**Visit note: windscreen lifter for small vehicle workshops**

The customer builds vans and campers. Two men carry each windscreen by hand, and backs and glass suffer. They want a hand-guided vacuum suction cup lifter that takes the weight, so that one man can fetch a pane and seat it. I expect 40 a year from workshops like this.

- **Glass:** up to 30 kg, smallest pane 1.1 × 0.6 m. It is curved: under the cups the surface differs by up to 10 mm and 10°.
- **Job:** panes stand upright in racks, centres 0.6 to 1.8 m up. On the vehicle they lie 25 to 35° from flat, centres 1.0 to 1.4 m up. The last 20° must be adjustable by hand to half a degree, and the pane must turn 10° either way in its own plane.
- **Place:** reach 2.1 m at any working height, and 270° round the mounting. The roof is 4.5 m up and can carry nothing. Four M20 anchors stand on a 500 mm square. Leave 2 m of headroom while a pane is being seated.
- **Supply:** air at 0.6 MPa, G1/2. Primer fumes rule out electrics.
- **Handling:** at most 50 N to raise or lower the pane. Each handhold takes 300 N. Left parked, the lifter resists an 80 N knock at its outer end.
- **Safety:** the cups hold twice the pane's weight with any one leaking. If the air fails, the pane stays up and held for three minutes. No single wrong press may drop it.
- **Other grippers** must fit: 150 mm flange, six M10 on a 120 mm circle, 80 mm spigot.

Shop cost should stay under 9,000 euro. We are a steel fabrication shop: no moulds or castings, and our one mill travels only 800 × 400 mm.

## Design

## What the pane asks of the arm

The glass weighs 294 N. The gripper, upright and elbow hanging at the arm's end come to about 114 kg, an estimate to be weighed. With the arm stretched out, the column's top sees about 3.6 kNm and the elbow 1.1 kNm.

## Choosing how to carry and balance it

| Question | Option | Verdict |
|---|---|---|
| Support | Ceiling rail | The roof carries nothing |
| | Rope balancer on a jib | The pane's centre is 0.25 m ahead of the swivel; 73 Nm would tip a hanging frame |
| | **Rigid arm on a floor column** | Takes that moment and uses the anchors |
| Balance | Counterweight | 2.18 kNm on a 0.275 m tail needs 800 kg, and cannot change when the glass is gripped |
| | **Air cylinder** | Two pressures give two balances |
| Cups | Three | With one leaking, 2 × 471 N × 0.5 is 1.6 times the weight |
| | **Four** | Three left hold 2.1 times, as the pane then hangs to one side of them |

Cup figures take a 100 mm seal at -60 kPa, where the vacuum switch first passes a grip, and a friction of 0.5. At -55 kPa the three left would hold only 1.9 times.

## A balance for two weights

The swing arm is 1400 mm long and moves ±32.5°, which gives 1504 mm of lift. A bought 160 mm cylinder pulls its 275 mm tail down, so the rod never buckles. Empty balance takes 0.34 MPa. Loaded balance takes 0.42 MPa: 0.42 × 18,850 mm² × 0.275 m = 2.18 kNm. The difference matches the pane, 294 N × 1.4 m.

The tail pin sits 11 mm above the arm's line. That keeps the cylinder's lever within 0.8 % of the load's, about 12 N at the hand.

A second link, 200 mm below the arm, keeps the elbow upright. At the ends of lift it carries 1.35 kNm / 0.169 m = 8 kN in compression. Its 32 × 22 mm section buckles at 42 kN. Opposite threads make it a turnbuckle that sets the elbow plumb.

The column is 220 × 6 mm tube. It sees about 25 MPa beside its hand hole, but stiffness counts more: it leans 0.09°, too little to make the arm run away.

## Swivels with hoses through them

Each swivel is a hollow spindle in two opposed taper roller bearings. The main pair stands 182 mm apart and takes 3.6 / 0.182 = 20 kN. Elbow and wrist share one smaller cartridge, and the wrist has no brake; both choices serve the cost aim. Buffers stop the main swivel at ±165° and the others at ±150°, which protects the hoses.

| Axis | Asks | Has |
|---|---|---|
| Main brake | 80 N × 3.05 m = 244 Nm | 2 × 0.35 × 2200 N × 0.174 m = 268 Nm |
| Elbow brake | 80 N × 1.5 m = 120 Nm | 206 Nm |
| Lift | 2.18 kNm | 3.11 kNm at 0.6 MPa |
| Tilt, upright, trim wound fully in | 112 Nm | 1870 N × 0.084 m = 156 Nm |
| Tilt, flat | 27 Nm | 59 Nm |

Wrist and roll move by hand. The brakes' levers run to the gripper's far corner, 0.5 m past the wrist, since a pin holds the wrist when parked. It is an indexing plunger in the gripper's flange, within reach when the arm is low. Its 8 mm pin enters the wrist's stop 87 mm from the axis and takes 80 N × 0.5 m / 0.087 m = 460 N.

## Reaching under the arm

A 50 mm square upright hangs the gripper 1250 mm below the wrist, so the arm passes overhead. It stands 145 mm to the left, clear of the tilt linkage. A 300 N push on the handle bends it with 0.34 kNm, or 28 MPa.

## Three ways to set the angle

A 63 mm cylinder tilts the frame through 90°. A handwheel on a Tr20×4 screw then trims it from -3 to +27°. The thread's lead angle is 4°, so it holds itself. One turn gives 1.5° at the start of travel and 3.2° at the end, where the levers come into line.

For roll, the X-frame turns ±15° on a double-row ball bearing. A tapered pawl locks it level or at either end.

## Cups that find a curved pane

The cups stand at 740 × 377 mm centres. Each has a spherical bearing and a sprung stem with 13 mm of stroke. There is no centring spring, so an empty cup droops 17°. Against upright glass its top lip touches first, and the operator must let the frame sink a little as he presses.

## Not dropping it

A 3 l reservoir keeps the vacuum when the air fails, and check valves isolate a leaking cup. A blocking valve traps the lift's air, and a burst valve covers its hose.

The brake switch also feeds that blocking valve and the set-down button. Turned off, it locks the lift and cuts off set-down, which could otherwise bleed the hose and free release under hanging glass.

Release takes two hands: one holds set-down, the other presses release. Release gets air only after the lift cylinder falls below 0.36 MPa, which happens once the vehicle carries the glass. It also happens with the arm at the bottom of its lift, so there the two hands are the only guard. A hanging pane under about 8 kg also leaves the cylinder below 0.36 MPa, so the sensor's setting must be worked out for the lightest pane. One hand can span the two buttons, 199 mm apart: they need 260 mm or a shield.

## What the small mill allows

The tilt frame and X-frame fit the mill and are bored after welding. The plates of the turret, arms and upright get their bores first, with clearance for what enters them; their pin seats are reamed in line afterwards. Shims take up the error of the welded forks. The wrist stop's pin hole is drilled after welding, through the threaded hole in the gripper's flange. At 40 a year nothing repays a die.

| Pieces | Material | Process |
|---|---|---|
| Base, decks, turret, upright's plates | S235 | Laser, welded |
| Column, upright | S235 | Sawn tube |
| Swing arm with its cheeks, outer arm's tube and flange | S355 | Sawn tube and laser, welded |
| Swivel housings, pivot bosses | S355 | Turned from hollow bar |
| Spindles | C45 | Turned, seats and thread in one chucking |
| Pivot pins, cup stems | 42CrMo4 | Turned |
| X-frame | S235 | Turned drum, sawn arms, laser-cut lugs |
| Nut and bearing blocks | S235, plated | Milled |
| Pawl, index plate | 450 HB wear steel | Laser; pawl ground |
| Flanged bushes, trim nut | Phosphor bronze | Turned |
| Valve boxes | DC01, 1.5 mm | Laser, folded |
| Grip | 6061-T6 | Milled |

Bought: cylinders, calipers, valves, ejector, tanks, bearings, cups, handwheel, wrist pin, foam guards and fittings.

## Air lines

Supply rises through the column and main spindle to a tank on the turret. One bundle follows the arm, passes through the elbow and wrist spindles, and drops to the button box. A slack loop lets that box open with its hoses on. Four 10 mm hoses run along the X-frame to the stems.

## Assembly and service

The column is levelled on four screws and grouted. Each swivel is preloaded on the bench, then screwed in. Turret, link, swing arm, lift cylinder and elbow follow, then outer arm with its foam, wrist, upright, the flange's foam and the wrist pin, and last the tilt frame, carrier, X-frame and cups. The hand hole reaches the main locknut and grease nipple.

## Check against the brief

| Target | Verdict |
|---|---|
| 30 kg | Met: 0.42 of 0.6 MPa |
| Smallest pane | Met: cups cover 855 × 492 mm |
| Curvature | Range met, 13 mm and 17°; sealing on upright glass to be tested |
| Rack heights | Met: 0.55 to 2.05 m |
| Seating height and angle | Met: 90° of tilt; at 60° the pane's centre reaches 0.3 to 1.8 m |
| Trim 20°, to 0.5° | Range met, 30°; screw play gives up to 0.28° and the pins add to it, to be tested |
| Turn 10° | Met: 15°; between the notches a hand holds it |
| Reach 2.1 m | Met: 2.33 m at the ends of lift |
| 270° | Met: 330° |
| 4.5 m roof | Met: hoses top out near 4.1 m |
| 2 m headroom when seating | Met: about 2.5 m |
| Anchors, flange | Met: 22 mm holes on 500 mm; 150 mm flange, six M10 on 120 mm, spigot 79.8 mm. Another gripper must bring its own wrist buffer and parking pin |
| 0.6 MPa, G1/2, no electrics | Met |
| 50 N by hand | Missed under about 25 kg: the loaded balance suits 30 kg, and its regulator, 2.4 m up, must come within reach. At 30 kg to be tested; cylinder friction decides |
| 300 N on handholds | Met: 78 MPa with the push at one end of the handle, 51 MPa in the grip |
| 80 N when parked | To be tested. Sideways the pinned gripper's far corner takes 268 / 3.05 = 88 N if the linings reach 0.35. Up and down the lift's trapped air holds, but yields: 80 N × 1.4 m / 0.275 m = 407 N is 5 % of its absolute push, or about 40 mm at the arm's end at mid-lift and twice that at the top. The buyer must say whether that will do; if not, the lift needs a mechanical lock |
| Twice the weight, one cup leaking | Not shown until friction is tested; under about 0.48 the cups must grow. At 0.5: 1.9 × 60/55 = 2.1 at -60 kPa, where the vacuum switch first passes a grip, and 2.3 at the reservoir's usual -65 |
| Three minutes without air | To be tested: a 0.2 l/min leak leaves about -45 kPa |
| No drop from one press | Met: release gets no air unless set-down is held too |
| 40 a year, mill travel | Met: no dies; the centres of the X-frame's bores lie within 740 × 377 mm |
| 9,000 euro | Not costed, which must be done before release; the shared cartridge, unbraked wrist and few machined weldments serve it |

Weak spots, of which the first and third can't stay:

- At the bottom of the lift the wrist flange is only 1.78 m up, so a tall man can hit his head. Foam rubber softens the blow: 20 mm round the flange's rim, 35 mm under it and the outer arm, and 20 mm under the wrist's deck. It keeps clear of the wrist's buffer and stop, and its lowest edge is 1.75 m up. Beside the upright two things are still bare steel: the gusset's 8 mm edge, which reaches down to 1.64 m, and the wrist pin's knob, which ends only 2 mm inside the foam when drawn back. They need a rubber edging and a soft cap. The outer tube's first 135 mm at the elbow, 1.85 m up, is bare too and needs foam.
- The pawl's 0.1 mm of play lets a windscreen's end move about 1 mm.
- Glass gripped off centre must be steadied before the roll is unlatched. A friction ring in the hub must keep it from swinging; its drag has to be worked out, and makes the pane stiffer to turn.
- The drooping cups need a practised hand, and that has yet to be tried.

The model below still lacks the friction ring, the gusset's edging, the pin's cap, the elbow's foam, a balance regulator within reach and safely spaced release buttons. I won't release it until all six are in.

design.py (build123d, millimetres) builds the pieces and their assembly, and ends with product, the parts list, where each made piece names the folder of its shop programs. Its other words: bodies: what moves as one, the first standing still; joins: how the copies of a body hold; joints: a tree, each at 0 in the pose drawn; stops: copies that meet at the end of a range; loops: pins that close a linkage; couples: gears, screws, belts and cables; springs: their two ends; cables: drawn only; order: each copy with the way it comes from, and how far; show: about six seconds of the product at work; stands: false if it is held, hung or bolted down; mounted: what a wall, door or bench holds; carries: the load of its use; yearly: how many are made in a year; spec: the ratings, loads, sizes and flows of such a product; drives: what moves each axis; tools: tool points with their payload. Part 1 of 4:

FILE: design.py
"""Pneumatic assist manipulator on a floor column, with a four-cup X-frame gripper for windshields."""

from math import acos, atan2, cos, hypot, pi, radians, sin, tan
from types import SimpleNamespace as Sizes

from build123d import *


# ---- Screws, fits and welds
PITCH = {4: 0.7, 5: 0.8, 6: 1, 8: 1.25, 10: 1.5, 12: 1.75, 16: 2, 20: 2.5}
CLEAR = {4: 4.5, 5: 5.5, 6: 6.6, 8: 9, 10: 11, 12: 13.5, 16: 17.5, 20: 22}
END_TAP = {6: 14, 8: 16, 10: 20}  # depth of the thread in a shaft's end
G18, G18_PITCH = 9.728, 0.907  # pipe thread G1/8, ISO 228
G14, G14_PITCH = 13.157, 1.337  # pipe thread G1/4, ISO 228
G12, G12_PITCH = 20.955, 1.814  # pipe thread G1/2, ISO 228
LEAD_IN = 0.5  # chamfer on bores and shaft ends
SLIP, RUN, TIGHT = 0.03, 0.06, 0.05  # off or onto the shaft: located, running, pressed
BEARING_FIT, BALL_FIT = 0.04, 0.015  # interference of pressed rings: taper cups and plain bearings (P7), ball bearings (N7)
CONE_FIT, WELDED_FIT = 0.02, 0.2  # off a spindle in its cones (g6); off what enters a plate that is bored before it is welded
BUSHED, DOWEL_FIT = 0.1, 0.03  # off a shaft whose bush closes as it is pressed in; off a dowel's hole
END_PLAY, FORK_PLAY = 0.1, 0.4  # between machined faces; at each side of a welded fork
WELD_GAP = 0.4  # a cut hole round a boss that is welded in
DRILL_POINT = 118

# ---- X-frame. Gripper sizes are x right, y rearward, z up, from the middle of the hub's face
HUB_Z = 1300
HUB_D, HUB_T = 160, 42
HUB_EDGE, HUB_LIP_D = 3, 70
ROLL_BEARING, ROLL_SEAT_Y = (40, 80, 30.2), 9  # 3208-2RS
COVER_D, COVER_T = 116, 3
COVER_PCD, COVER_TURN = 100, 54
ARM, ARM_WALL, ARM_CORNER = 30, 3, 4
ARM_ANGLE, ARM_TIP = 27, 383
ARM_Y = HUB_T / 2
TIP_W, TIP_T, TIP_FRONT = 52, 6, 3
TIP_BACK, VENT = 50, 6
LUG_T, BALL_R, BALL_Y = 15, 415, 40
LUG_LIP = 32  # the shoulder that takes the cup's pull
TIE_R, TIE_W, TIE_T = (231, 267, 255, 255), 3.6, 1.2
HOSE = 10
CLAMP_R, CLAMP_W = 305, 54
CLAMP_T, CLAMP_HOLES = 5, 40
GRIP_L, GRIP_H, GRIP_W = 130, 42, 25
GRIP_WALL, GRIP_CORNER, GRIP_HOLES = 7, 14, 28
GRIP_RISE = 8
INDEX_R, INDEX_IN, INDEX_T = 78, 46, 4
INDEX_SPAN, INDEX_HOLES, NOTCH_R = 32, (55, 22), 65
ROLL, ROLL_STOP_R = 15, 52
ROLL_STOP_D, ROLL_STOP_DEEP, ROLL_STOP_IN = 12, 19, 17
COVER_TAP, INDEX_TAP = 12, 10
SPIGOT_TAP, CUP_TAP = 13, 10

# ---- Cup units, measured along the stem from the ball's centre
BALL = Sizes(d=17, D=35, inner_w=20, outer_w=12, sphere=29)  # spherical plain bearing GEG17ES
BALL_SEAT = round(BALL.D - BEARING_FIT, 2)
DROOP, CUP_TURN = 17, (18, 5, 5, 45)
SLEEVE_BACK, COLLAR_D, COLLAR_END = -16, 24, 18
STEM_D, STEM_BORE, STEM_BACK = 12, 7.5, -34
STEM_PITCH, STEM_STROKE = 1.25, 13
STEM_MOUTH, STEM_MOUTH_L = 9, 69
SPRING_D, SPRING_WIRE, SPRING_END = 23, 2, 48
SPRING_FREE, SPRING_COILS = 36, 4
STEM_GUIDE_D, STEM_HEAD_D, STEM_FLATS = 18, 28, 24
FLATS_L, STEM_SEAT, STEM_NOSE = 14, 74, 16
NOSE_PITCH = 1.5
O_RING, GLAND_D, GLAND_L = (13.5, 2), 16.8, 3  # on the stem's neck, squeezed a fifth
BACKING_D, BACKING_HUB = 80, 38
BACKING_BACK, BACKING_FACE = 90, 104
CUP_D, CUP_LIP, CUP_FLOOR = 115, 130, 121
CUP_PCD, CUP_PORT = 42, 10
CUP_RECESS, CUP_GAP = 20, 3

# ---- Hub carrier and its yoke
BACK_Y, BACK_T, BACK_W = 47, 10, 90
BACK_LOW, PAWL_WAY, SPRING_WAY = -75, 28, 42
SPIGOT_END = ROLL_SEAT_Y + 0.2  # just short of the bearing's face, so that the retainer clamps it
SPIGOT_D, SPIGOT_PILOT = 50, 12
SPIGOT_PCD, RETAINER_T = 29, 4
YOKE, YOKE_R = (67, 105), 20
CHEEK_T, CHEEK_LOW = 15, 22
HOOD_T, HOOD_FRONT, HOOD_REAR = 2, 12, 46
LATCH_D, LATCH_BUSH, LATCH_CAP = 14, 18, 38
LATCH_PCD, CAP_T = 28, 4
KNOB_D, KNOB_END, KNOB_SCREW_X = 22, 98, 76
KNOB_DEEP, LATCH_FLAT = 25, 5
PAWL_T, PAWL_BOSS, PAWL_DROP = 7.9, 14, 33
PAWL_NOSE, PAWL_BACK, PAWL_PIP = 8, -6, 6
LATCH_SWING, PAWL_SLOT = 14, 8
PAWL_TAPER, PAWL_WEAR, NOTCH_W = 6, 0.8, 7.6  # the nose wedges in its notch, and has this much left to wear in
PAWL_SPRING = Sizes(d=14, wire=1, free=29, coils=6)
MANIFOLD, MANIFOLD_HOLES, GALLERY_Y = (60, 40, 25), 44, 9
OUTLET_DEEP, INLET_DEEP = 8, 12

# ---- Trim linkage (A6)
TRIM, NUT, BLOCK = (80, -120), (114, -272), (226, -259)
LINK_X, LINK_T, LINK_R = 31, 10, 27
LINK_TOP, PAD_T, PAD_D = -26, 5, 36
TRIM_PIN, TRIM_BUSH, TRIM_BOSS = 20, 24, 48
BOSS_NECK, TRIM_SPACER, TRIM_CAP = 34, 50, 46
TRIM_PCD = 34
BUSH_FLANGE = 2
BLOCK_W, NUT_L, NUT_D = 51, 32, 28
NUT_FLANGE, NUT_FLANGE_T = 34, 4  # takes the screw's thrust
BLOCK_L, BLOCK_BEVEL = 36, 11
TRUNNION, TRUNNION_BUSH, TRUNNION_CAP = 12, (12, 14, 10), 40
TRUNNION_PCD, TRUNNION_SPACER = 29, 26
SCREW = Sizes(d=20, pitch=4, root=15.5, nut_bore=16, nut_root=20.5, flank=15, backlash=0.15, start=2.5)  # Tr20x4, DIN 103
SCREW_TIP, SCREW_COLLAR, JOURNAL = -138, 10, 18
SCREW_BUSH, WHEEL_SEAT, SCREW_END = 22, 14, 118
SCREW_PLAY, SHOULDER_EDGE = 0.2, 0.3  # end play, kept by the shoulder that the wheel's nut draws the sleeve against
STOP_WASHER = (26, 4)
WHEEL_D, WHEEL_RIM, WHEEL_HUB = 190, 22, 40
WHEEL_AT, WHEEL_L, WHEEL_TURN = 72, 28, 32
KEY, KEY_DEEP = (5, 5, 20), 3  # DIN 6885
SCREW_SPAN = hypot(BLOCK[0] - NUT[0], BLOCK[1] - NUT[1])
SCREW_SLOPE = atan2(BLOCK[1] - NUT[1], BLOCK[0] - NUT[0])

# ---- Tilt frame and cylinder (A5)
TILT, TILT_RANGE = (165, -85), 90
CRANK_R, CRANK_ANGLE = 94, -15
CRANK = (TILT[0] + CRANK_R * cos(radians(CRANK_ANGLE)), TILT[1] + CRANK_R * sin(radians(CRANK_ANGLE)))
PLATE_X, PLATE_T, EAR_R = 54, 10, 24
TILT_EYE, CRANK_EYE, KNEE = 36, 20, (214, -118, 30)
TILT_SHAFT, TILT_BUSH, TILT_BUSH_L = 30, 36, 30
TILT_BOSS, TILT_COLLAR, SHAFT_WASHER_T = 52, 44, 5
EYE_PIN, EYE_HEAD = 16, 24
ROD_EYE_W, REAR_EYE_W = 21, 19
CYLINDER_X, CYLINDER_TOP = -43, 312
TILT_RAM = Sizes(bore=63, outside=72, rod=20, stroke=125, neck=21, body=215, cap=6)
PRESSURE = 0.6  # MPa
VACUUM = 0.6  # bar under the air outside

# ---- Upright, handle and button box
UPRIGHT, UPRIGHT_WALL = 50, 5
UPRIGHT_CORNER, UPRIGHT_X = 7, -145
FOOT_LOW, FOOT_TOP = -110, -30
FOOT_SEAT, FOOT_DEEP = 36, 38
FOOT_SCREW_X = UPRIGHT_X + (UPRIGHT - FOOT_SEAT) / 2
SHELF_Z, SHELF_T, SHELF_W = 330, 8, 40
RIB_T, RIB_H, EAR_T = 6, 40, 10
HANDLE_D, HANDLE_WALL, HANDLE_BEND = 25, 2.5, 40
HANDLE_X, HANDLE_Y, HANDLE_TOP = -272, 400, 269
HANDLE_LOW = -62
SHEET, BEND_R = 1.5, 1.5
LID_LIP, LID_GAP = 20, 0.3
BUTTON_BOX = Sizes(w=100, h=285, deep=110, x=-214, z=105, plate_t=5, port=17, fix=[(-39, y) for y in (-127, 127)])
BOX_STRIP, BOX_STRIP_X = (50, 280, 6), -162  # welded behind the upright, to carry the box
PANEL_HOLE, PANEL_COLUMN, PANEL_ROW = 22.5, 27, 48
PANEL_GRID = {"stop": (1, -2), "set down": (-1, -2), "brake": (-1, -1), "tilt down": (-1, 0), "tilt up": (-1, 1), "grip": (1, 0), "release": (1, 2), "gauge": (-1, 2), "whistle": (1, 1)}
BUNDLE = 28
GRIPPER_TOP, GRIPPER_FLANGE_T, TOP_GUSSET = 1250, 15, (70, 140, 8)
RESERVOIR = Sizes(d=110, length=340, z=860, feet=390)  # for vacuum, on the upright

# ---- Swivels: one cartridge for the column (A1), a smaller one for elbow and wrist (A3, A4)
MAIN = Sizes(d=80, D=125, T=29, C=22, bore=40, flange=160, flange_t=25, pcd=128, screw=16, pilot=80, seal=100, seal_w=12, outside=150,
             length=210, lip=6, collar=210, collar_t=20, collar_pcd=184, collar_screw=12, collar_n=8, pitch=2, nut=105, nut_w=15,
             disc=190, swing=330, stop=(25, 30, 44), buffer=(40, 15, 31), buffer_screw=16, deck_t=20, tab=(10, 3.5, 1.75), grease=158)
SMALL = Sizes(d=50, D=80, T=20, C=15.5, bore=34, flange=150, flange_t=15, pcd=120, screw=10, pilot=80, seal=60, seal_w=8, outside=100,
              length=130, lip=5, collar=150, collar_t=15, collar_pcd=128, collar_screw=10, collar_n=6, pitch=1.5, nut=70, nut_w=11,
              disc=150, swing=300, stop=(20, 70, 29), buffer=(30, 17, 29), buffer_screw=12, deck_t=15, tab=(6, 2.5, 1.25), grease=85)
SWIVEL_GAP, PILOT_L, FLANGE_SCREWS = 2, 12, 6
DISC_T, PEG_WALL = 8, 9
SHANK_RELIEF, SHANK_RAMP, GREASE_THREAD = 1, 3, 6
BRAKE = Sizes(pad=-16, chamber=90, bore=80, holes=(20, 60), air=0.5, spring=2200)  # from the disc's rim; N
BRAKE_EAR, BRAKE_GUIDE, GUIDE_HEAD = 20, 14, (20, 4)
KEY_HOLE = 16  # through turret floor and disc, over the main housing's screws
for s in (MAIN, SMALL):
    s.mouth = s.flange_t + SWIVEL_GAP  # where the housing begins
    s.deck = s.mouth + s.collar_t  # where its collar bears on the deck
    s.first = s.mouth + s.seal_w + 2  # the back faces of the two cones
    s.last = s.mouth + s.length - s.seal_w - 2
    s.nut_at = s.mouth + s.length + 2
    s.end = s.nut_at + s.tab[2] + s.nut_w + 3
    s.relief = (s.first + s.T + 2, s.last - s.T - 2)  # of the shank, between the cones
    s.peg = (s.stop[1] + s.buffer[0]) / 2 / sin(radians(180 - s.swing / 2))  # the radius at which the buffer meets the stop
    s.peg_eye = s.buffer_screw / 2 + PEG_WALL
    s.stop_x = s.peg * cos(radians(180 - s.swing / 2))

# ---- Balancing arm (A2) and outer arm
SWING, LIFT, TAIL = 1400, 32.5, 275
TAIL_RISE = 11  # keeps the cylinder's lever within 0.8 % of the load's, over the whole lift
LINK_DROP, HEAD_REACH, OUTER = 200, 150, 1000
ELBOW_BEND = -35
SWING_TUBE, SWING_SET = (120, 80, 4, 8), 55
FORK, SIDE_T, CHEEK_PLATE = 160, 10, 8
ROOT_R, NOSE_R, TAIL_R = 70, 62, 36
CHEEK_LAP, LAP_R = 260, 46
PIVOT, PIVOT_BEARING, BOSS_D = 25, (25, 62, 25.4), 85
BOSS_L, BOSS_BORE = 148, 54
BOSS_FLANGE, BOSS_FLANGE_T, BOSS_PCD = 118, 10, 102
SHIM, SHIM_PLAY = (35, PIVOT, 2), 0.2  # DIN 988; 0 to 4 mm at each side take up the welded fork's error
PIN_FLANGE, PIN_FLANGE_T = 60, 6
PIN_HOLES, RING_D = 44, 33
ROD_END = Sizes(head=60, w=17, ball_w=20, sphere=35.5, reach=94, thread=24, pitch=2, seat=66)  # SA25
LINK_TUBE, TOMMY_HOLE = 32, 8
LIFT_RAM = Sizes(bore=160, outside=170, cap=180, cap_l=50, rod=40, stroke=300, neck=55, body=480, span=890, foot_w=90, eye_w=43, eye=30, rod_eye=80)
FOOT_BUSH, TAIL_BUSH = (30, PIVOT + SLIP, 30), (35, PIVOT + SLIP, 40)  # in the bores of its rear eye and rod eye, ISO 15552 and ISO 8139
HEAD_PIN, HEAD_EYE = 70, 45
HEAD_BACK, HEAD_TOE = 40, 90
HEAD_WEB_X, HEAD_WEB_H = -112, 190
OUTER_TUBE, OUTER_HEEL, OUTER_TOE = (120, 60, 4, 8), 45, 100
OUTER_MITRE, ARM_FLANGE_T, WRIST_DECK = 55, 20, 280
BUNDLE_HOLE, ACCESS_HOLE = 36, 20
STRAPS, STRAP_W, STRAP_T = (540, 760, 980), 9, 1.5

# ---- Foam guards at head height, and the pin that parks the wrist
GUARD, GUARD_DEEP, GUARD_BACK = 20, 35, 4  # round the wrist flange, under it and the outer arm, and the hard back that the screws clamp
GUARD_SCREW_R, GUARD_TAP = 65, 6
ARM_GUARD, ARM_GUARD_SCREWS = (90, OUTER - 122), (130, 400, 670, 830)  # along the outer arm, short of the wrist's buffer; the last screw enters the deck
WRIST_PIN = Sizes(thread=16, pitch=1.5, hole=8.5, deep=10, turn=200, pocket=22)

# ---- Turret and column
FLOOR, FLOOR_T, FOOT_PIN = (220, 200), 20, 60
TURRET_EYE, TURRET_SHOULDER, WEB_T = 55, 560, 6
WEB_H = 620
CONTROL_Z, WINDOW_Z = 370, 90
WINDOW, WEB_ARCH = (150, 110), (120, 200)
CONTROL_BOX = Sizes(w=320, h=340, deep=100, plate_t=5, port=25, fix=[(x, y) for x in (-85, 85) for y in (-150, 150)])
TANK_D, TANK_L, TANK_PORTS = 140, 330, (-30, 30)
COLUMN_D, COLUMN_WALL, BASE = 220, 6, 600
BASE_T, ANCHORS, GUSSET = 20, 500, (170, 300, 10)
DECK_R, FRL_Z = 150, 1250
FRL_HOLES, HOSE_HOLE_Z = 110, 1700
JACKS = (ANCHORS, 400)  # the screws that set the column plumb before it is grouted
HAND_HOLE = Sizes(d=90, drop=215, cover=140, span=70, screws=120)  # to the main locknut and grease nipple; span in degrees

# ---- Heights and places that follow
WRIST_Z = HUB_Z + GRIPPER_TOP
OUTER_Z = WRIST_Z + SMALL.deck + SMALL.deck_t + OUTER_TUBE[0] / 2
ELBOW_Z = OUTER_Z + OUTER_TUBE[0] / 2 + ARM_FLANGE_T + DISC_T
HEAD_Z = ELBOW_Z + SMALL.deck + SMALL.deck_t
PIVOT_Z = HEAD_Z + HEAD_PIN + LINK_DROP
TURRET_H = LIFT_RAM.span + FOOT_PIN - TAIL_RISE
TURRET_Z = PIVOT_Z - TURRET_H
MAIN_Z = TURRET_Z - FLOOR_T - DISC_T
COLUMN_L = MAIN_Z - MAIN.deck - MAIN.deck_t - BASE_T
HAND_HOLE.z = MAIN_Z - HAND_HOLE.drop
ELBOW_X, ELBOW_Y = -OUTER * cos(radians(ELBOW_BEND)), TILT[0] - OUTER * sin(radians(ELBOW_BEND))
COLUMN_X = ELBOW_X - HEAD_REACH - SWING
TILT_SPAN = hypot(CRANK[0] - TILT[0], CRANK[1] - CYLINDER_TOP)
X, Y, Z = Vector(1, 0, 0), Vector(0, 1, 0), Vector(0, 0, 1)
LOW = (Align.CENTER, Align.CENTER, Align.MIN)
HIGH = (Align.CENTER, Align.CENTER, Align.MAX)


# ======== Features that many pieces share

def facing(point, way, across=None):
    """A place whose z points along way."""
    way = Vector(way)
    return Location(Plane(origin=Vector(point), z_dir=way, x_dir=across or (Y if abs(way.X) > 0.9 else X)))


def polar(r, angle):
    return (r * cos(radians(angle)), r * sin(radians(angle)))


def circle_of(d, count, start=0):
    return [polar(d / 2, start + 360 * k / count) for k in range(count)]


def corners_of(w, h):
    return [(x * w / 2, y * h / 2) for x in (-1, 1) for y in (-1, 1)]


# Screw patterns
LATCH_SCREWS = circle_of(LATCH_PCD, 3, 90)
TRIM_PIN_SCREWS = circle_of(TRIM_PCD, 3, 180)
TRUNNION_SCREWS = circle_of(TRUNNION_PCD, 3)
SPIGOT_SCREWS = circle_of(SPIGOT_PCD, 4, 45)
CUP_SCREWS = circle_of(CUP_PCD, 4)
BOSS_SCREWS = circle_of(BOSS_PCD, 4, 45)
for s in (MAIN, SMALL):
    s.collar_holes = circle_of(s.collar_pcd, s.collar_n, 180 / s.collar_n)
    s.flange_holes = circle_of(s.pcd, FLANGE_SCREWS)


def belt(*circles):
    """The outline that a belt makes round circles (x, y, r), listed anticlockwise; r = 0 is a corner."""
    pairs = list(zip(circles, circles[1:] + circles[:1]))
    normals = [atan2(b[1] - a[1], b[0] - a[0]) - acos((a[2] - b[2]) / hypot(b[0] - a[0], b[1] - a[1])) for a, b in pairs]
    rim = lambda c, t: Vector(c[0] + c[2] * cos(t), c[1] + c[2] * sin(t))
    edges = []
    for k, (a, b) in enumerate(pairs):
        wrap = (normals[k] - normals[k - 1]) % (2 * pi)
        if a[2]:
            edges.append(Edge.make_three_point_arc(*(rim(a, normals[k - 1] + wrap * f) for f in (0, 0.5, 1))))
        edges.append(Edge.make_line(rim(a, normals[k]), rim(b, normals[k])))
    return Face(Wire(edges))


def lathe(*corners, mode=Mode.ADD):
    """Revolves a profile about z. Corners are (diameter, z) or (diameter, z, chamfer)."""
    points, outline = [Vector(c[0] / 2, c[1]) for c in corners], []
    for k, (c, p) in enumerate(zip(corners, points)):
        beside = (points[k - 1], points[(k + 1) % len(points)])
        outline += [p + (q - p).normalized() * c[2] for q in beside] if len(c) > 2 else [p]
    with BuildSketch(Plane.XZ) as half:
        Polygon(*[(p.X, p.Y) for p in outline], align=None)
    revolve(half.sketch, Axis.Z, mode=mode)


def holes(d, places):
    with Locations(*places):
        Hole(d / 2)


def reamed(d, places, top, low=0):
    """Through holes along z with a lead-in at both mouths."""
    holes(d, places)
    for z, way in ((top, -Z), (low, Z)):
        with Locations(*[facing((x, y, z), way) for x, y in places]):
            Cone(d / 2 + LEAD_IN, d / 2, LEAD_IN, align=LOW, mode=Mode.SUBTRACT)


def blind(d, depth, places):
    """Drilled holes that end in the drill's point; each place's z points out of the metal."""
    with Locations(*places):
        Cylinder(d / 2, depth, align=HIGH, mode=Mode.SUBTRACT)
    with Locations(*[p * Pos(0, 0, -depth) * Rot(180, 0, 0) for p in places]):
        Cone(d / 2, 0, d / 2 / tan(radians(DRILL_POINT / 2)), align=LOW, mode=Mode.SUBTRACT)


def core_of(d, pitch=None):
    return round(d - (pitch or PITCH[d]) + 0.01, 1)


def tapped(d, depth, places, pitch=None):
    """Blind threads, drilled three pitches deeper."""
    blind(core_of(d, pitch), depth + 3 * (pitch or PITCH[d]), places)
    with Locations(*places):
        Cylinder(d / 2, depth, align=HIGH, mode=Mode.SUBTRACT)


def countersunk(d, places, top):
    with Locations(*[(x, y, top) for x, y in places]):
        CounterSinkHole(CLEAR[d] / 2, 1.12 * d, counter_sink_angle=90)


def on_face(places, z, way=Z):
    return [facing((x, y, z), way) for x, y in places]


def ring(outside, bore, length, edge=LEAD_IN):
    with BuildPart() as part:
        lathe(*[(d, z, edge) if edge else (d, z) for d, z in ((bore, 0), (outside, 0), (outside, length), (bore, length))])
    return part.part


def washer_plate(outside, bore, t):
    with BuildPart() as part:
        with BuildSketch():
            Circle(outside / 2)
            Circle(bore / 2, mode=Mode.SUBTRACT)
        extrude(amount=t)
    return part.part


def box_tube(w, h, wall, corner, start, end):
    """A hollow section along z."""
    with BuildSketch(Plane.XY.offset(start)) as section:
        RectangleRounded(w, h, corner)
        RectangleRounded(w - 2 * wall, h - 2 * wall, corner - wall, mode=Mode.SUBTRACT)
    extrude(section.sketch, end - start)


def flanged_bush(bore, seat, length, flange):
    """Pressed in along -z up to its flange."""
    with BuildPart() as part:
        lathe((bore, -length, LEAD_IN), (seat + TIGHT, -length, LEAD_IN), (seat + TIGHT, 0), (flange, 0), (flange, BUSH_FLANGE), (bore, BUSH_FLANGE, LEAD_IN))
    return part.part


def flanged_pin(d, length, flange, flange_t, screw, places):
    """A pin along -z, which screws through its flange keep from sliding and turning."""
    with BuildPart() as part:
        lathe((0, -length), (d - SLIP, -length, 1), (d - SLIP, 0), (flange, 0), (flange, flange_t, LEAD_IN), (0, flange_t))
        holes(CLEAR[screw], places)
    return part.part


def gusset(toe, height, t, land=12):
    with BuildPart() as part:
        with BuildSketch():
            Polygon((0, land), (land, 0), (toe, 0), (toe, land), (land, height), (0, height), align=None)
        extrude(amount=t)
    return part.part


# ======== Column and main swivel (A1)

def make_base_plate():
    with BuildPart() as part:
        with BuildSketch():
            RectangleRounded(BASE, BASE, 50)
            Circle(COLUMN_D / 2 - 30, mode=Mode.SUBTRACT)
        extrude(amount=BASE_T)
        holes(CLEAR[20], corners_of(ANCHORS, ANCHORS))
        holes(16, corners_of(*JACKS))
    return part.part


COVER_SCREWS = (-HAND_HOLE.screws / 2, HAND_HOLE.screws / 2)
COLUMN_HOLES = [(ACCESS_HOLE, HOSE_HOLE_Z, -Y), (ACCESS_HOLE, HOSE_HOLE_Z, Y), (HAND_HOLE.d, HAND_HOLE.z, X)]
COLUMN_TAPS = [(6, FRL_Z - FRL_HOLES / 2, -Y), (6, FRL_Z + FRL_HOLES / 2, -Y), *[(5, HAND_HOLE.z + z, X) for z in COVER_SCREWS]]


def make_column():
    with BuildPart() as part:
        lathe((COLUMN_D - 2 * COLUMN_WALL, 0), (COLUMN_D, 0), (COLUMN_D, COLUMN_L), (COLUMN_D - 2 * COLUMN_WALL, COLUMN_L))
        for d, z, out in COLUMN_HOLES + COLUMN_TAPS:
            with Locations(facing((0, 0, z - BASE_T), out)):
                Cylinder(d / 2, COLUMN_D, align=LOW, mode=Mode.SUBTRACT)
    return part.part


def make_column_cover():
    with BuildPart() as part:
        with BuildSketch():
            Circle(COLUMN_D / 2 + SHEET)
            Circle(COLUMN_D / 2, mode=Mode.SUBTRACT)
            Polygon((0, 0), polar(COLUMN_D, -HAND_HOLE.span / 2), polar(COLUMN_D, HAND_HOLE.span / 2), align=None, mode=Mode.INTERSECT)
        extrude(amount=HAND_HOLE.cover / 2, both=True)
        holes(CLEAR[5], [facing((COLUMN_D / 2, 0, z), X) for z in COVER_SCREWS])
    return part.part


def make_column_gusset():
    return gusset(*GUSSET)


def brake_holes(s):
    return [(s.disc + BRAKE.holes[0], y) for y in (-BRAKE.holes[1], BRAKE.holes[1])]


def brake_seat(s):
    """The fork that the brake's air chamber slides into, and the threads for its two guides."""
    with BuildSketch() as fork:
        with Locations((s.disc + BRAKE.pad + BRAKE.chamber / 2, 0)):
            SlotCenterToCenter(BRAKE.chamber, BRAKE.chamber + 4)
    extrude(fork.sketch, s.deck_t, mode=Mode.SUBTRACT)
    holes(8, brake_holes(s))


def brake_nose(s):
    return [(x, y, 16) for x, y in brake_holes(s)]


def make_column_deck():
    with BuildPart() as part:
        with BuildSketch():
            add(belt((0, 0, DECK_R), *brake_nose(MAIN)))
            with Locations((0, DECK_R)):
                SlotCenterToCenter(2 * (DECK_R - MAIN.peg), 28, rotation=90, mode=Mode.SUBTRACT)  # the buffer's screw goes in here
        extrude(amount=MAIN.deck_t)
        holes(MAIN.outside + WELD_GAP, [(0, 0)])
        holes(MAIN.collar_screw, MAIN.collar_holes)
        brake_seat(MAIN)
    return part.part


def make_brake_packer():
    return ring(20, CLEAR[8], MAIN.deck - SMALL.deck)


GUIDE_L = BRAKE_EAR + 2 * BRAKE.air


def make_brake_guide():
    """The caliper floats on two of these, so that both linings bear on the disc."""
    d, (head, t) = BRAKE_GUIDE - 2 * RUN, GUIDE_HEAD
    with BuildPart() as part:
        lathe((CLEAR[8], -GUIDE_L), (d, -GUIDE_L, LEAD_IN), (d, 0), (head, 0), (head, t, LEAD_IN), (CLEAR[8], t))
    return part.part


def stop_block(s):
    with BuildPart() as part:
        Box(*s.stop, align=LOW)
    return part.part


def housing(s):
    deep, seat = s.first + s.T - s.mouth, s.D - BEARING_FIT
    with BuildPart() as part:
        lathe((seat, 0, 1), (s.collar, 0, 1), (s.collar, s.collar_t, 1), (s.outside, s.collar_t), (s.outside, s.length, 1), (seat, s.length, 1),
              (seat, s.length - deep), (s.D - 2 * s.lip, s.length - deep), (s.D - 2 * s.lip, deep), (seat, deep))
        holes(CLEAR[s.collar_screw] if s is MAIN else s.collar_screw, s.collar_holes)
        with Locations(facing((0, 0, s.grease), X)):
            Cylinder(GREASE_THREAD / 2, s.outside, align=LOW, mode=Mode.SUBTRACT)
    return part.part


def spindle_blank(s):
    """Hollow, for the hoses; its end is threaded for a KM locknut (DIN 981). The load turns with it, so both cones slide on."""
    neck, under, seat = s.nut_at - 2, s.d - 1.6 * s.pitch, s.d - CONE_FIT
    with BuildPart() as part:
        lathe((s.bore, -PILOT_L, 1), (s.pilot - WELDED_FIT, -PILOT_L, 1), (s.pilot - WELDED_FIT, 0), (s.flange, 0, 1), (s.flange, s.flange_t, 1), (s.seal, s.flange_t),
              (s.seal, s.first, 1), (seat, s.first), (seat, neck - 4), (under, neck - 4), (under, neck), (seat, neck), (seat, s.end, s.pitch), (s.bore, s.end, 1))
    return part.part


def spindle(s):
    """Relieved between the cones, with a keyway for the tab washer (DIN 5406)."""
    (low, high), shank, (width, deep, _) = s.relief, s.d - SHANK_RELIEF, s.tab
    with BuildPart() as part:
        add(spindle_blank(s))
        lathe((s.d, low), (shank, low + SHANK_RAMP), (shank, high - SHANK_RAMP), (s.d, high), mode=Mode.SUBTRACT)
        with BuildSketch(Plane.YZ.offset(s.d / 2 - deep)):
            with Locations((0, s.end)):
                SlotCenterToCenter(2 * (s.end - s.nut_at), width, rotation=90)
        extrude(amount=deep, mode=Mode.SUBTRACT)
        holes(s.screw, s.flange_holes)
    return part.part


def seal_ring(s):
    return ring(s.seal, s.d + 0.15, s.nut_at - s.last)


def brake_disc(s):
    with BuildPart() as part:
        with BuildSketch():
            Circle(s.disc)
            Circle((s.pilot + WELD_GAP) / 2, mode=Mode.SUBTRACT)
        extrude(amount=DISC_T)
        holes(CLEAR[s.screw], s.flange_holes)
        holes(CLEAR[s.buffer_screw], [(s.peg, 0)])
    return part.part


def make_main_stop():
    return stop_block(MAIN)


def make_main_housing():
    return housing(MAIN)


def make_main_spindle():
    return spindle(MAIN)


def make_main_seal_ring():
    return seal_ring(MAIN)


KEY_HOLE_AT = (-MAIN.collar_pcd / 2, 0)


def make_main_disc():
    with BuildPart() as part:
        add(brake_disc(MAIN))
        holes(KEY_HOLE, [KEY_HOLE_AT])
    return part.part


# ======== Turret

def make_turret_floor():
    with BuildPart() as part:
        with BuildSketch():
            RectangleRounded(*FLOOR, 8)
            add(belt((FLOOR[0] / 2, -40, 0), (MAIN.peg, 0, MAIN.peg_eye), (FLOOR[0] / 2, 40, 0)))
        extrude(amount=FLOOR_T)
        reamed(MAIN.pilot, [(0, 0)], FLOOR_T)
        holes(CLEAR[MAIN.screw], MAIN.flange_holes)
        holes(MAIN.buffer_screw, [(MAIN.peg, 0)])
        holes(KEY_HOLE + 2, [KEY_HOLE_AT])
    return part.part


def pin_screws(x, y):
    return [(x - PIN_HOLES / 2, y), (x + PIN_HOLES / 2, y)]


def pin_seats(places, t):
    reamed(PIVOT, places, t)
    holes(6, [hole for place in places for hole in pin_screws(*place)])


TURRET_PINS = [(0, TURRET_H), (0, TURRET_H - LINK_DROP), (-TAIL, FOOT_PIN)]
HEAD_PINS = [(-HEAD_REACH, HEAD_PIN + LINK_DROP), (-HEAD_REACH, HEAD_PIN)]


def make_turret_side():
    half, eye = FLOOR[0] / 2 - 8, 40
    with BuildPart() as part:
        with BuildSketch() as outline:
            add(belt((-half, 0, 0), (half, 0, 0), (half, WEB_H + 10, 0), (0, TURRET_H, TURRET_EYE), (-half, TURRET_SHOULDER, 0)))
            add(belt((-TAIL, FOOT_PIN, eye), (-half, 0, 0), (0, 0, 0), (0, FOOT_PIN + eye, 0)))
            fillet(outline.vertices().sort_by_distance((-half, FOOT_PIN + eye))[0], 50)
            with Locations((0, WINDOW_Z)):
                SlotOverall(*WINDOW, mode=Mode.SUBTRACT)
            with Locations((0, CONTROL_Z)):
                SlotOverall(260, 110, rotation=90, mode=Mode.SUBTRACT)
        extrude(amount=SIDE_T)
        pin_seats(TURRET_PINS, SIDE_T)
        holes(8, [(x, CONTROL_Z + y) for x, y in CONTROL_BOX.fix])
    return part.part


def make_turret_web():
    with BuildPart() as part:
        with BuildSketch():
            Rectangle(FORK, WEB_H, align=(Align.CENTER, Align.MIN))
            SlotOverall(2 * WEB_ARCH[1], WEB_ARCH[0], rotation=90, mode=Mode.SUBTRACT)  # room for the key on the floor's screws
            with Locations(*[(0, WEB_H * k / 4) for k in (2, 3)]):
                Circle(FORK / 4, mode=Mode.SUBTRACT)
        extrude(amount=WEB_T)
    return part.part


def channel(plane, width, deep, length):
    """A U of sheet, its back on z = 0."""
    with BuildSketch(plane) as section:
        with Locations((0, deep)):
            RectangleRounded(width, 2 * deep, BEND_R + SHEET)
            RectangleRounded(width - 2 * SHEET, 2 * (deep - SHEET), BEND_R, mode=Mode.SUBTRACT)
            Rectangle(2 * width, 2 * deep, align=(Align.CENTER, Align.MIN), mode=Mode.SUBTRACT)
    extrude(section.sketch, length / 2, both=True)


def wall_holes(box, ways):
    """ways: (wall's outward direction, place along the wall, height, diameter)."""
    for out, along, z, d in ways:
        start = Vector(out.X * (box.w / 2 - 6), along, z) if out.X else Vector(along, out.Y * (box.h / 2 - 6), z)
        with Locations(facing(start, out)):
            Cylinder(d / 2, 12, align=LOW, mode=Mode.SUBTRACT)


def lid_screws(box):
    return [(out, y, box.deep - 10) for out in (X, -X) for y in (-box.h / 2 + 40, box.h / 2 - 40)]


CORNER_CUT = BEND_R + SHEET + 1
SHEET_SCREW, SHEET_PILOT = 4.2, 3.2
BUTTON_BOX.screw, CONTROL_BOX.screw = 5, 8
NIPPLE, VALVE_FOOT = 8, 6


def valve_sizes(box, size, at, foot, **ports):
    """A bought valve: (across, up, high), where it stands on its box's plate, one of its two screw holes, and its push-in ports.
    A port is (hose, x, y) on top, or (hose, side, place along that side, height over the box's floor)."""
    v = Sizes(box=box, size=size, at=at, feet=[foot, (-foot[0], -foot[1])], base=SHEET + box.plate_t, ports={})
    for name, (d, *place) in ports.items():
        if len(place) == 2:
            v.ports[name] = (d, Vector(*place, size[2]), Z)
        else:
            out, along, z = place
            v.ports[name] = (d, Vector(out.X * size[0] / 2, along, z - v.base) if out.X else Vector(along, out.Y * size[1] / 2, z - v.base), out)
    return v


def mouth(v, name):
    """Where a hose enters that port, in its box."""
    _, point, out = v.ports[name]
    return Vector(*v.at, v.base) + point + out * NIPPLE


def wall_way(v, name):
    """The grommet's hole in line with a port on a valve's side."""
    (d, _, out), point = v.ports[name], mouth(v, name)
    return (out, point.Y if out.X else point.X, point.Z, 10 if d <= 6 else 16 if d <= 12 else BUNDLE + 4)


PORT, LOW_PORT = CONTROL_BOX.port, BUTTON_BOX.port
LIFT_LANE, AIR_LANE, HIGH_LANE = -100, -50, 45
FEED_BLOCK = valve_sizes(CONTROL_BOX, (250, 26, 32), (0, -122), (135, 0), tank=(12, -Y, TANK_PORTS[1], PORT), relay=(12, Y, LIFT_LANE, PORT), air=(8, Y, AIR_LANE, PORT),
                         empty=(6, 22, 0), loaded=(6, 92, 0), monitor=(6, 116, 0))
RELAY = valve_sizes(CONTROL_BOX, (60, 60, 56), (LIFT_LANE, -22), (22, 37), supply=(12, -Y, 0, PORT), out=(12, Y, 0, PORT), pilot=(6, 0, 0))
SET_DOWN = valve_sizes(CONTROL_BOX, (50, 50, 44), (LIFT_LANE, 95), (18, 32), relay=(12, -Y, 0, PORT), lift=(12, Y, 0, PORT), pilot=(4, 0, 16), sense=(4, 14, 0), throttle=(6, 0, -16))
REGULATOR = [valve_sizes(CONTROL_BOX, (60, 84, 44), (x, -46), (-16, 49), supply=(6, 22, -30), out=(6, 22, 30)) for x in (0, 70)]
REGULATOR_POSTS = ((32, (-9, -21)), (36, (-9, 21)))  # knob and gauge, which reach through the lid
MONITOR = valve_sizes(CONTROL_BOX, (30, 64, 34), (132, -46), (0, 39), supply=(6, 0, -24), out=(6, 0, 24))
MONITOR_POSTS = ((16, (0, 0)),)  # its whistle
SELECTOR = valve_sizes(CONTROL_BOX, (80, 28, 36), (62, 55), (0, 21), empty=(6, -32, -6), bleed=(6, -32, 6), out=(6, -10, 0), pilot=(4, 10, 0), loaded=(6, 32, 0))
LOAD_SENSOR = valve_sizes(CONTROL_BOX, (30, 50, 34), (-15, 52), (0, 32), sense=(4, -6, -12), supply=(4, -6, 14), out=(4, 6, 14))
ARM_COUPLING = valve_sizes(CONTROL_BOX, (130, 26, 46), (5, 118), (71, 0), air=(8, -Y, AIR_LANE - 5, PORT), bundle=(BUNDLE, Y, 10, 30), run=(6, Y, -35, PORT),
                           elbow_brake=(6, Y, 55, PORT), main_brake=(6, -Y, AIR_LANE + 5, HIGH_LANE), set_down=(4, -45, 0), sensor=(4, -26, 0), permit=(4, -14, 0), part=(4, 40, 0), control=(6, 56, 0))
GRIPPER_COUPLING = valve_sizes(BUTTON_BOX, (40, 44, 36), (13, 80), (26, 0), bundle=(BUNDLE, Y, 0, 25), control=(4, -14, 16), run=(4, 0, 16), brake=(4, 14, 16),
                               set_down=(4, -14, 4), permit=(4, 0, 4), part=(4, 14, 4), ejector=(6, 1, -12), tilt=(6, -12, -12), air=(4, 14, -12))
EJECTOR = valve_sizes(BUTTON_BOX, (24, 70, 28), (-34, 69), (-6, 42), tank=(8, Y, 5, 27), supply=(6, 0, 10), out=(8, 0, -24))
TILT_VALVE = valve_sizes(BUTTON_BOX, (30, 56, 26), (-20, -25), (0, 35), head=(6, -X, 7, LOW_PORT), rod=(6, -X, -7, LOW_PORT), supply=(6, 6, 0), up=(4, -6, 20), down=(4, -6, -20))
VACUUM_SWITCH = valve_sizes(BUTTON_BOX, (30, 44, 26), (28, 10), (0, 29), part=(4, 7, 14), whistle=(4, -7, 14), supply=(4, 7, -14), sense=(4, -7, -14))
VACUUM_VALVE = valve_sizes(BUTTON_BOX, (32, 60, 26), (16, -78), (22, 0), cups=(HOSE, -Y, 0, LOW_PORT), tank=(8, -8, 22), air=(4, 10, 22), signal=(4, 10, 8), sense=(4, -8, 6),
                           gauge=(4, -8, -8), grip=(4, 10, -8), release=(4, 0, -22))
CONTROL_BOX.valves = [FEED_BLOCK, *REGULATOR, MONITOR, SELECTOR, LOAD_SENSOR, RELAY, SET_DOWN, ARM_COUPLING]
BUTTON_BOX.valves = [GRIPPER_COUPLING, TILT_VALVE, EJECTOR, VACUUM_SWITCH, VACUUM_VALVE]
CONTROL_BOX.ways = [wall_way(*port) for port in ((ARM_COUPLING, "bundle"), (SET_DOWN, "lift"), (FEED_BLOCK, "tank"),
                                                 (ARM_COUPLING, "run"), (ARM_COUPLING, "elbow_brake"), (ARM_COUPLING, "main_brake"))]
BUTTON_BOX.ways = [wall_way(*port) for port in ((GRIPPER_COUPLING, "bundle"), (VACUUM_VALVE, "cups"), (EJECTOR, "tank"), (TILT_VALVE, "head"), (TILT_VALVE, "rod"))]
PANEL_AT = {name: (column * PANEL_COLUMN, row * PANEL_ROW) for name, (column, row) in PANEL_GRID.items()}
CONTROL_BOX.openings = [(d + 4, (-v.at[0] - x, v.at[1] + y)) for v, posts in (*[(v, REGULATOR_POSTS) for v in REGULATOR], (MONITOR, MONITOR_POSTS)) for d, (x, y) in posts]
BUTTON_BOX.openings = [(PANEL_HOLE, (-x, y)) for x, y in PANEL_AT.values()]


def tray(box):
    with BuildPart() as part:
        channel(Plane.XZ, box.w, box.deep, box.h - 2 * CORNER_CUT)
        channel(Plane.YZ, box.h, box.deep, box.w - 2 * CORNER_CUT)
        holes(CLEAR[box.screw], box.fix)
        wall_holes(box, box.ways + [(*screw, SHEET_PILOT) for screw in lid_screws(box)])
    return part.part


def lid(box, openings):
    """Its face lies on z = 0, and its lips reach over the tray's long walls."""
    with BuildPart() as part:
        channel(Plane.XZ, box.w + 2 * (SHEET + LID_GAP), LID_LIP + SHEET + BEND_R, box.h)
        for d, place in openings:
            holes(d, [place])
        wall_holes(box, [(out, y, box.deep + SHEET + BEND_R - z, CLEAR[4] + 0.5) for out, y, z in lid_screws(box)])
    return part.part


def valve_holes(box):
    return [(v.at[0] + x, v.at[1] + y) for v in box.valves for x, y in v.feet]


def valve_plate(box):
    with BuildPart() as part:
        with BuildSketch():
            RectangleRounded(box.w - 8, box.h - 12, 4)
        extrude(amount=box.plate_t)
        holes(CLEAR[box.screw], box.fix)
        holes(4, valve_holes(box))
    return part.part


def make_control_box():
    return tray(CONTROL_BOX)


def make_control_lid():
    return lid(CONTROL_BOX, CONTROL_BOX.openings)


def make_control_plate():
    return valve_plate(CONTROL_BOX)


# ======== Parallelogram (A2)

def make_swing_tube():
    with BuildPart() as part:
        box_tube(*SWING_TUBE, SWING_SET, SWING - SWING_SET)
    return part.part


TAIL_EYE = (-TAIL, TAIL_RISE)


def boss_seat():
    reamed(BOSS_D, [(0, 0)], CHEEK_PLATE)
    holes(8, BOSS_SCREWS)


def make_root_cheek():
    with BuildPart() as part:
        with BuildSketch():
            add(belt((*TAIL_EYE, TAIL_R), (0, 0, ROOT_R)))
            add(belt((0, 0, ROOT_R), (CHEEK_LAP, 0, LAP_R)))
        extrude(amount=CHEEK_PLATE)
        boss_seat()
        pin_seats([TAIL_EYE], CHEEK_PLATE)
    return part.part


def make_nose_cheek():
    with BuildPart() as part:
        with BuildSketch():
            add(belt((-CHEEK_LAP / 2, 0, LAP_R), (0, 0, NOSE_R)))
        extrude(amount=CHEEK_PLATE)
        boss_seat()
    return part.part


BOSS_SEAT = BOSS_L / 2 + SWING_TUBE[1] / 2 + CHEEK_PLATE  # where its flange bears on the cheek


def make_pivot_boss():
    """One cartridge for both bearings, screwed into the welded arm."""
    seat, deep, body, top = PIVOT_BEARING[1] - BALL_FIT, PIVOT_BEARING[2], BOSS_D - WELDED_FIT, BOSS_SEAT + BOSS_FLANGE_T
    with BuildPart() as part:
        lathe((seat, 0, LEAD_IN), (body, 0, 1), (body, BOSS_SEAT), (BOSS_FLANGE, BOSS_SEAT), (BOSS_FLANGE, top, 1), (body, top), (body, BOSS_L, 1),
              (seat, BOSS_L, LEAD_IN), (seat, BOSS_L - deep), (BOSS_BORE, BOSS_L - deep), (BOSS_BORE, deep), (seat, deep))
        holes(CLEAR[8], BOSS_SCREWS)
    return part.part


def make_pivot_pin():
    return flanged_pin(PIVOT, FORK + 2 * SIDE_T + 2, PIN_FLANGE, PIN_FLANGE_T, 6, pin_screws(0, 0))


def make_tail_pin():
    return flanged_pin(PIVOT, SWING_TUBE[1] + 2 * CHEEK_PLATE + 2, PIN_FLANGE, PIN_FLANGE_T, 6, pin_screws(0, 0))


SHIMMED = FORK - 2 * (SHIM_PLAY + SHIM[2])  # the room between a fork's shims
TAIL_FORK = SWING_TUBE[1] - 2 * FORK_PLAY


def pin_spacer(room, between):
    return ring(RING_D, PIVOT + 0.5, (room - between) / 2)


def make_bearing_spacer():
    return pin_spacer(SHIMMED, BOSS_L)


def make_link_spacer():
    return pin_spacer(SHIMMED, ROD_END.ball_w)


def make_foot_spacer():
    return pin_spacer(SHIMMED, LIFT_RAM.foot_w + END_PLAY)


def make_tail_spacer():
    return pin_spacer(TAIL_FORK, LIFT_RAM.eye_w + END_PLAY)


LINK_THREAD = 40


def make_level_link():
    """A turnbuckle, right-handed at the turret and left-handed at the head: a bar in its cross hole sets the elbow plumb."""
    start, end, core = ROD_END.seat, SWING - ROD_END.seat, ROD_END.thread - ROD_END.pitch
    with BuildPart() as part:
        lathe((ROD_END.thread, start), (LINK_TUBE, start), (LINK_TUBE, end), (ROD_END.thread, end), (ROD_END.thread, end - LINK_THREAD),
              (core, end - LINK_THREAD), (core, start + LINK_THREAD), (ROD_END.thread, start + LINK_THREAD))
        holes(TOMMY_HOLE, [facing((0, 0, SWING / 2), X)])
    return part.part


# ======== Elbow (A3), outer arm and wrist (A4)

def cartridge_seat():
    holes(SMALL.outside + WELD_GAP, [(0, 0)])
    holes(CLEAR[SMALL.collar_screw], SMALL.collar_holes)


def make_head_deck():
    back, side = -HEAD_REACH - HEAD_BACK, FORK / 2 + SIDE_T + 8
    with BuildPart() as part:
        with BuildSketch():
            add(belt((back, -side, 0), (HEAD_TOE, 10 - side, 10), *brake_nose(SMALL), (HEAD_TOE, side - 10, 10), (back, side, 0)))
        extrude(amount=SMALL.deck_t)
        cartridge_seat()
        brake_seat(SMALL)
        holes(ACCESS_HOLE, [polar(SMALL.peg, ELBOW_BEND)])  # the buffer's screw goes in here
    return part.part


def make_head_side():
    with BuildPart() as part:
        with BuildSketch():
            add(belt((-HEAD_REACH - HEAD_BACK, 0, 0), (HEAD_TOE, 0, 0), (HEAD_TOE, 25, 0), (*HEAD_PINS[0], HEAD_EYE)))
            add(belt((-85, 70, 20), (-10, 70, 20), (-85, 150, 20)), mode=Mode.SUBTRACT)
        extrude(amount=SIDE_T)
        pin_seats(HEAD_PINS, SIDE_T)
    return part.part


def make_head_web():
    with BuildPart() as part:
        with BuildSketch():
            Rectangle(FORK, HEAD_WEB_H, align=(Align.CENTER, Align.MIN))
            with Locations((0, HEAD_WEB_H / 2)):
                SlotOverall(HEAD_WEB_H - 60, FORK - 60, rotation=90, mode=Mode.SUBTRACT)
        extrude(amount=WEB_T)
    return part.part


def make_swivel_stop():
    """At the wrist, the parking pin enters its free face."""
    with BuildPart() as part:
        add(stop_block(SMALL))
        blind(WRIST_PIN.hole, WRIST_PIN.deep, on_face([(0, 0)], SMALL.stop[2]))
    return part.part


def make_swivel_housing():
    return housing(SMALL)


def make_swivel_spindle():
    return spindle(SMALL)


def make_swivel_seal_ring():
    return seal_ring(SMALL)


def make_elbow_disc():
    return brake_disc(SMALL)


def make_arm_flange():
    side = OUTER_TUBE[1] / 2
    with BuildPart() as part:
        with BuildSketch():
            add(belt((0, 0, SMALL.flange / 2), (SMALL.peg - 12, -side, 12), (SMALL.peg, 0, SMALL.peg_eye), (SMALL.peg - 12, side, 12)))
        extrude(amount=ARM_FLANGE_T)
        reamed(SMALL.pilot, [(0, 0)], ARM_FLANGE_T)
        holes(CLEAR[SMALL.screw], SMALL.flange_holes)
        holes(SMALL.buffer_screw, [(SMALL.peg, 0)])
    return part.part


OUTER_END = OUTER - OUTER_TOE - OUTER_TUBE[0] / 2 * tan(radians(OUTER_MITRE))


def make_outer_tube():
    """Along z, with x up. The bundle enters by the top wall and leaves by the mitred end."""
    with BuildPart() as part:
        box_tube(*OUTER_TUBE, -OUTER_HEEL, OUTER)
        split(bisect_by=Plane(origin=(0, 0, OUTER_END), z_dir=(sin(radians(OUTER_MITRE)), 0, cos(radians(OUTER_MITRE)))), keep=Keep.BOTTOM)
        with Locations(facing((0, 0, 0), X)):
            Cylinder(BUNDLE_HOLE / 2, OUTER_TUBE[0], align=LOW, mode=Mode.SUBTRACT)
        holes(ACCESS_HOLE, [facing((0, 0, SMALL.pcd / 2), X)])
        with Locations(*[facing((0, 0, along), -X) for along in ARM_GUARD_SCREWS[:-1]]):
            Cylinder(2, OUTER_TUBE[0], align=LOW, mode=Mode.SUBTRACT)
    return part.part


def make_outer_cap():
    with BuildPart() as part:
        with BuildSketch():
            RectangleRounded(OUTER_TUBE[0] - 4, OUTER_TUBE[1] - 4, OUTER_TUBE[3] - 2)
        extrude(amount=OUTER_TUBE[2])
    return part.part


def deck_outline(x=0):
    """x is the wrist's place."""
    side = OUTER_TUBE[1] / 2
    return belt((x + 10 - WRIST_DECK, -side, 10), (x, 0, SMALL.collar / 2 + 7), (x + 10 - WRIST_DECK, side, 10))


def make_wrist_deck():
    with BuildPart() as part:
        with BuildSketch():
            add(deck_outline())
        extrude(amount=SMALL.deck_t)
        cartridge_seat()
        tapped(4, GUARD_TAP, on_face([(ARM_GUARD_SCREWS[-1] - OUTER, 0)], 0, -Z))
    return part.part


# ======== Upright

WRIST_PIN_AT = polar(SMALL.stop_x, WRIST_PIN.turn)  # as far out as the stop's middle
FLANGE_GUARD_SEATS = [(*polar(GUARD_SCREW_R, a), -GUARD_BACK) for a in (60, 120, 240, 300)]
ARM_GUARD_SEATS = [*[(along, 0, -GUARD_BACK) for along in ARM_GUARD_SCREWS[:-1]], (ARM_GUARD_SCREWS[-1], 0, -SMALL.deck_t - GUARD_BACK)]


def gripper_outline(more=0, mode=Mode.ADD):
    """The flange's outline in an open sketch, or one that stands off it."""
    side, r = UPRIGHT / 2, SMALL.flange / 2 + more
    add(belt((UPRIGHT_X - side, -side, 10 + more), (0, 0, r), (UPRIGHT_X - side, side, 10 + more)), mode=mode)
    add(belt((0, 0, r), (0, -SMALL.peg, SMALL.peg_eye + more)), mode=mode)


def make_gripper_flange():  # flange 150, six M10 on 120, spigot 80 H7
    with BuildPart() as part:
        with BuildSketch():
            gripper_outline()
        extrude(amount=GRIPPER_FLANGE_T)
        reamed(SMALL.pilot, [(0, 0)], GRIPPER_FLANGE_T)
        holes(CLEAR[SMALL.screw], circle_of(SMALL.pcd, FLANGE_SCREWS, 30))
        holes(SMALL.buffer_screw, [(0, -SMALL.peg)])
        holes(WRIST_PIN.thread, [WRIST_PIN_AT])
        tapped(4, GUARD_TAP, on_face([(x, y) for x, y, _ in FLANGE_GUARD_SEATS], 0, -Z))
    return part.part


def make_top_gusset():
    return gusset(*TOP_GUSSET)


RESERVOIR_SCREWS = (-RESERVOIR.feet / 2, RESERVOIR.feet / 2)


def make_upright():
    with BuildPart() as part:
        box_tube(UPRIGHT, UPRIGHT, UPRIGHT_WALL, UPRIGHT_CORNER, FOOT_TOP, GRIPPER_TOP - GRIPPER_FLANGE_T)
        with Locations(*[facing((0, 0, RESERVOIR.z + z), -X) for z in RESERVOIR_SCREWS]):
            Cylinder(3, UPRIGHT, align=LOW, mode=Mode.SUBTRACT)
    return part.part


def make_foot_block():
    """Square bar, bored from the right for the tilt shaft; x is up."""
    with BuildPart() as part:
        with Locations(((FOOT_LOW + FOOT_TOP) / 2 - TILT[1], 0, 0)):
            Box(FOOT_TOP - FOOT_LOW, UPRIGHT, UPRIGHT, align=LOW)
        floor = UPRIGHT - FOOT_DEEP
        lathe((0, floor), (TILT_SHAFT, floor), (TILT_SHAFT, UPRIGHT - LEAD_IN), (TILT_SHAFT + 2 * LEAD_IN, UPRIGHT), (0, UPRIGHT), mode=Mode.SUBTRACT)
        with Locations(facing((0, 0, UPRIGHT - FOOT_SEAT / 2), -Y)):
            Cylinder(CLEAR[8] / 2, UPRIGHT, align=LOW, mode=Mode.SUBTRACT)
    return part.part


SHELF_L = CYLINDER_X + REAR_EYE_W / 2 + 0.5 + EAR_T - UPRIGHT_X - UPRIGHT / 2


def make_shelf():
    with BuildPart() as part:
        with BuildSketch():
            Rectangle(SHELF_L, SHELF_W, align=(Align.MIN, Align.CENTER))
        extrude(amount=SHELF_T)
    return part.part


def make_shelf_rib():
    with BuildPart() as part:
        with BuildSketch():
            Polygon((0, 0), (SHELF_L - 8, 0), (SHELF_L - 8, 3), (0, RIB_H), align=None)
        extrude(amount=RIB_T)
    return part.part


def make_cylinder_ear():
    rise = SHELF_Z - CYLINDER_TOP
    with BuildPart() as part:
        with BuildSketch():
            add(belt((0, 0, EYE_PIN), (SHELF_W / 2, rise, 0), (-SHELF_W / 2, rise, 0)))
        extrude(amount=EAR_T)
        reamed(EYE_PIN, [(0, 0)], EAR_T)
    return part.part

HANDLE_PATH = [(UPRIGHT_X - UPRIGHT / 2, TILT[0], HANDLE_TOP), (HANDLE_X, TILT[0], HANDLE_TOP), (HANDLE_X, HANDLE_Y, HANDLE_TOP),
               (HANDLE_X, HANDLE_Y, HANDLE_LOW), (HANDLE_X, TILT[0], HANDLE_LOW), (UPRIGHT_X - UPRIGHT / 2, TILT[0], HANDLE_LOW)]


def make_handle():
    with BuildPart() as part:
        with BuildLine():
            FilletPolyline(*HANDLE_PATH, radius=HANDLE_BEND)
        with BuildSketch(Plane(origin=HANDLE_PATH[0], z_dir=-X)):
            Circle(HANDLE_D / 2)
            Circle(HANDLE_D / 2 - HANDLE_WALL, mode=Mode.SUBTRACT)
        sweep()
    return part.part


def make_box_strip():
    with BuildPart() as part:
        with BuildSketch():
            RectangleRounded(*BOX_STRIP[:2], 4)
        extrude(amount=BOX_STRIP[2])
        holes(BUTTON_BOX.screw, [(x + BOX_STRIP_X - BUTTON_BOX.x, y) for x, y in BUTTON_BOX.fix])
    return part.part


def make_button_box():
    return tray(BUTTON_BOX)


def make_button_lid():
    return lid(BUTTON_BOX, BUTTON_BOX.openings)


def make_button_plate():
    return valve_plate(BUTTON_BOX)


# ======== Tilt frame (A5)

FRAME_X = PLATE_X + PLATE_T  # its outer faces
SHAFT_X = FRAME_X + BUSH_FLANGE + END_PLAY


def make_tilt_shaft():
    seat = UPRIGHT_X + UPRIGHT / 2
    start = seat - FOOT_SEAT
    with BuildPart() as part:
        lathe((0, start), (TILT_SHAFT - SLIP, start, 1), (TILT_SHAFT - SLIP, seat), (TILT_COLLAR, seat, LEAD_IN), (TILT_COLLAR, -SHAFT_X, LEAD_IN),
              (TILT_SHAFT - BUSHED, -SHAFT_X), (TILT_SHAFT - BUSHED, SHAFT_X, 1), (0, SHAFT_X))
        tapped(10, END_TAP[10], [facing((0, 0, SHAFT_X), Z)])
        holes(8, [facing((0, 0, FOOT_SCREW_X), X)])
    return part.part


def end_washer(outside, t, screw):
    with BuildPart() as part:
        lathe((CLEAR[screw], 0), (outside, 0), (outside, t, LEAD_IN), (CLEAR[screw], t))
    return part.part


def make_shaft_washer():
    return end_washer(TILT_COLLAR - 4, SHAFT_WASHER_T, 10)


def make_tilt_plate():
    with BuildPart() as part:
        with BuildSketch() as outline:
            add(belt((*TRIM, EAR_R), (*CRANK, CRANK_EYE), (*TILT, TILT_EYE)))
            add(belt(KNEE, (*BLOCK, EAR_R)))
            fillet(outline.vertices().sort_by_distance((KNEE[0] - KNEE[2], TRIM[1] - EAR_R))[0], 25)
        extrude(amount=PLATE_T)
        holes(TILT_BOSS + WELD_GAP, [TILT])
        for d, place in ((TRIM_PIN, TRIM), (EYE_PIN, CRANK), (TRUNNION, BLOCK)):
            reamed(d, [place], PLATE_T)
        holes(4, [(TRIM[0] - x, TRIM[1] + y) for x, y in TRIM_PIN_SCREWS] + [(BLOCK[0] + x, BLOCK[1] + y) for x, y in TRUNNION_SCREWS])
    return part.part


def make_tilt_boss():
    return ring(TILT_BOSS, TILT_BUSH, 2 * FRAME_X)


def make_tilt_bush():
    return flanged_bush(TILT_SHAFT, TILT_BUSH, TILT_BUSH_L, TILT_COLLAR)


E_CLIP = Sizes(groove=12, outside=23, t=1.3, play=0.6)  # DIN 6799


def headed_pin(grip):
    groove = -grip - E_CLIP.play
    with BuildPart() as part:
        d, far = EYE_PIN - RUN, groove - E_CLIP.t - 0.05
        lathe((0, far - 3), (d, far - 3, 1), (d, far), (E_CLIP.groove, far), (E_CLIP.groove, groove), (d, groove), (d, 0), (EYE_HEAD, 0), (EYE_HEAD, 3, LEAD_IN), (0, 3))
    return part.part


EARS = REAR_EYE_W + 1 + 2 * EAR_T


def make_eye_pin():
    return headed_pin(EARS)


def make_crank_pin():
    return headed_pin(2 * FRAME_X)


def make_crank_spacer():
    return ring(EYE_PIN + 6, EYE_PIN + 0.5, PLATE_X - CYLINDER_X - ROD_EYE_W / 2 - 0.5)


# ======== Trim linkage (A6)

BOSS_X = PLATE_X - BUSH_FLANGE - FORK_PLAY  # the link bosses' outer faces
PAD_X = LINK_X - PAD_T  # and their inner faces
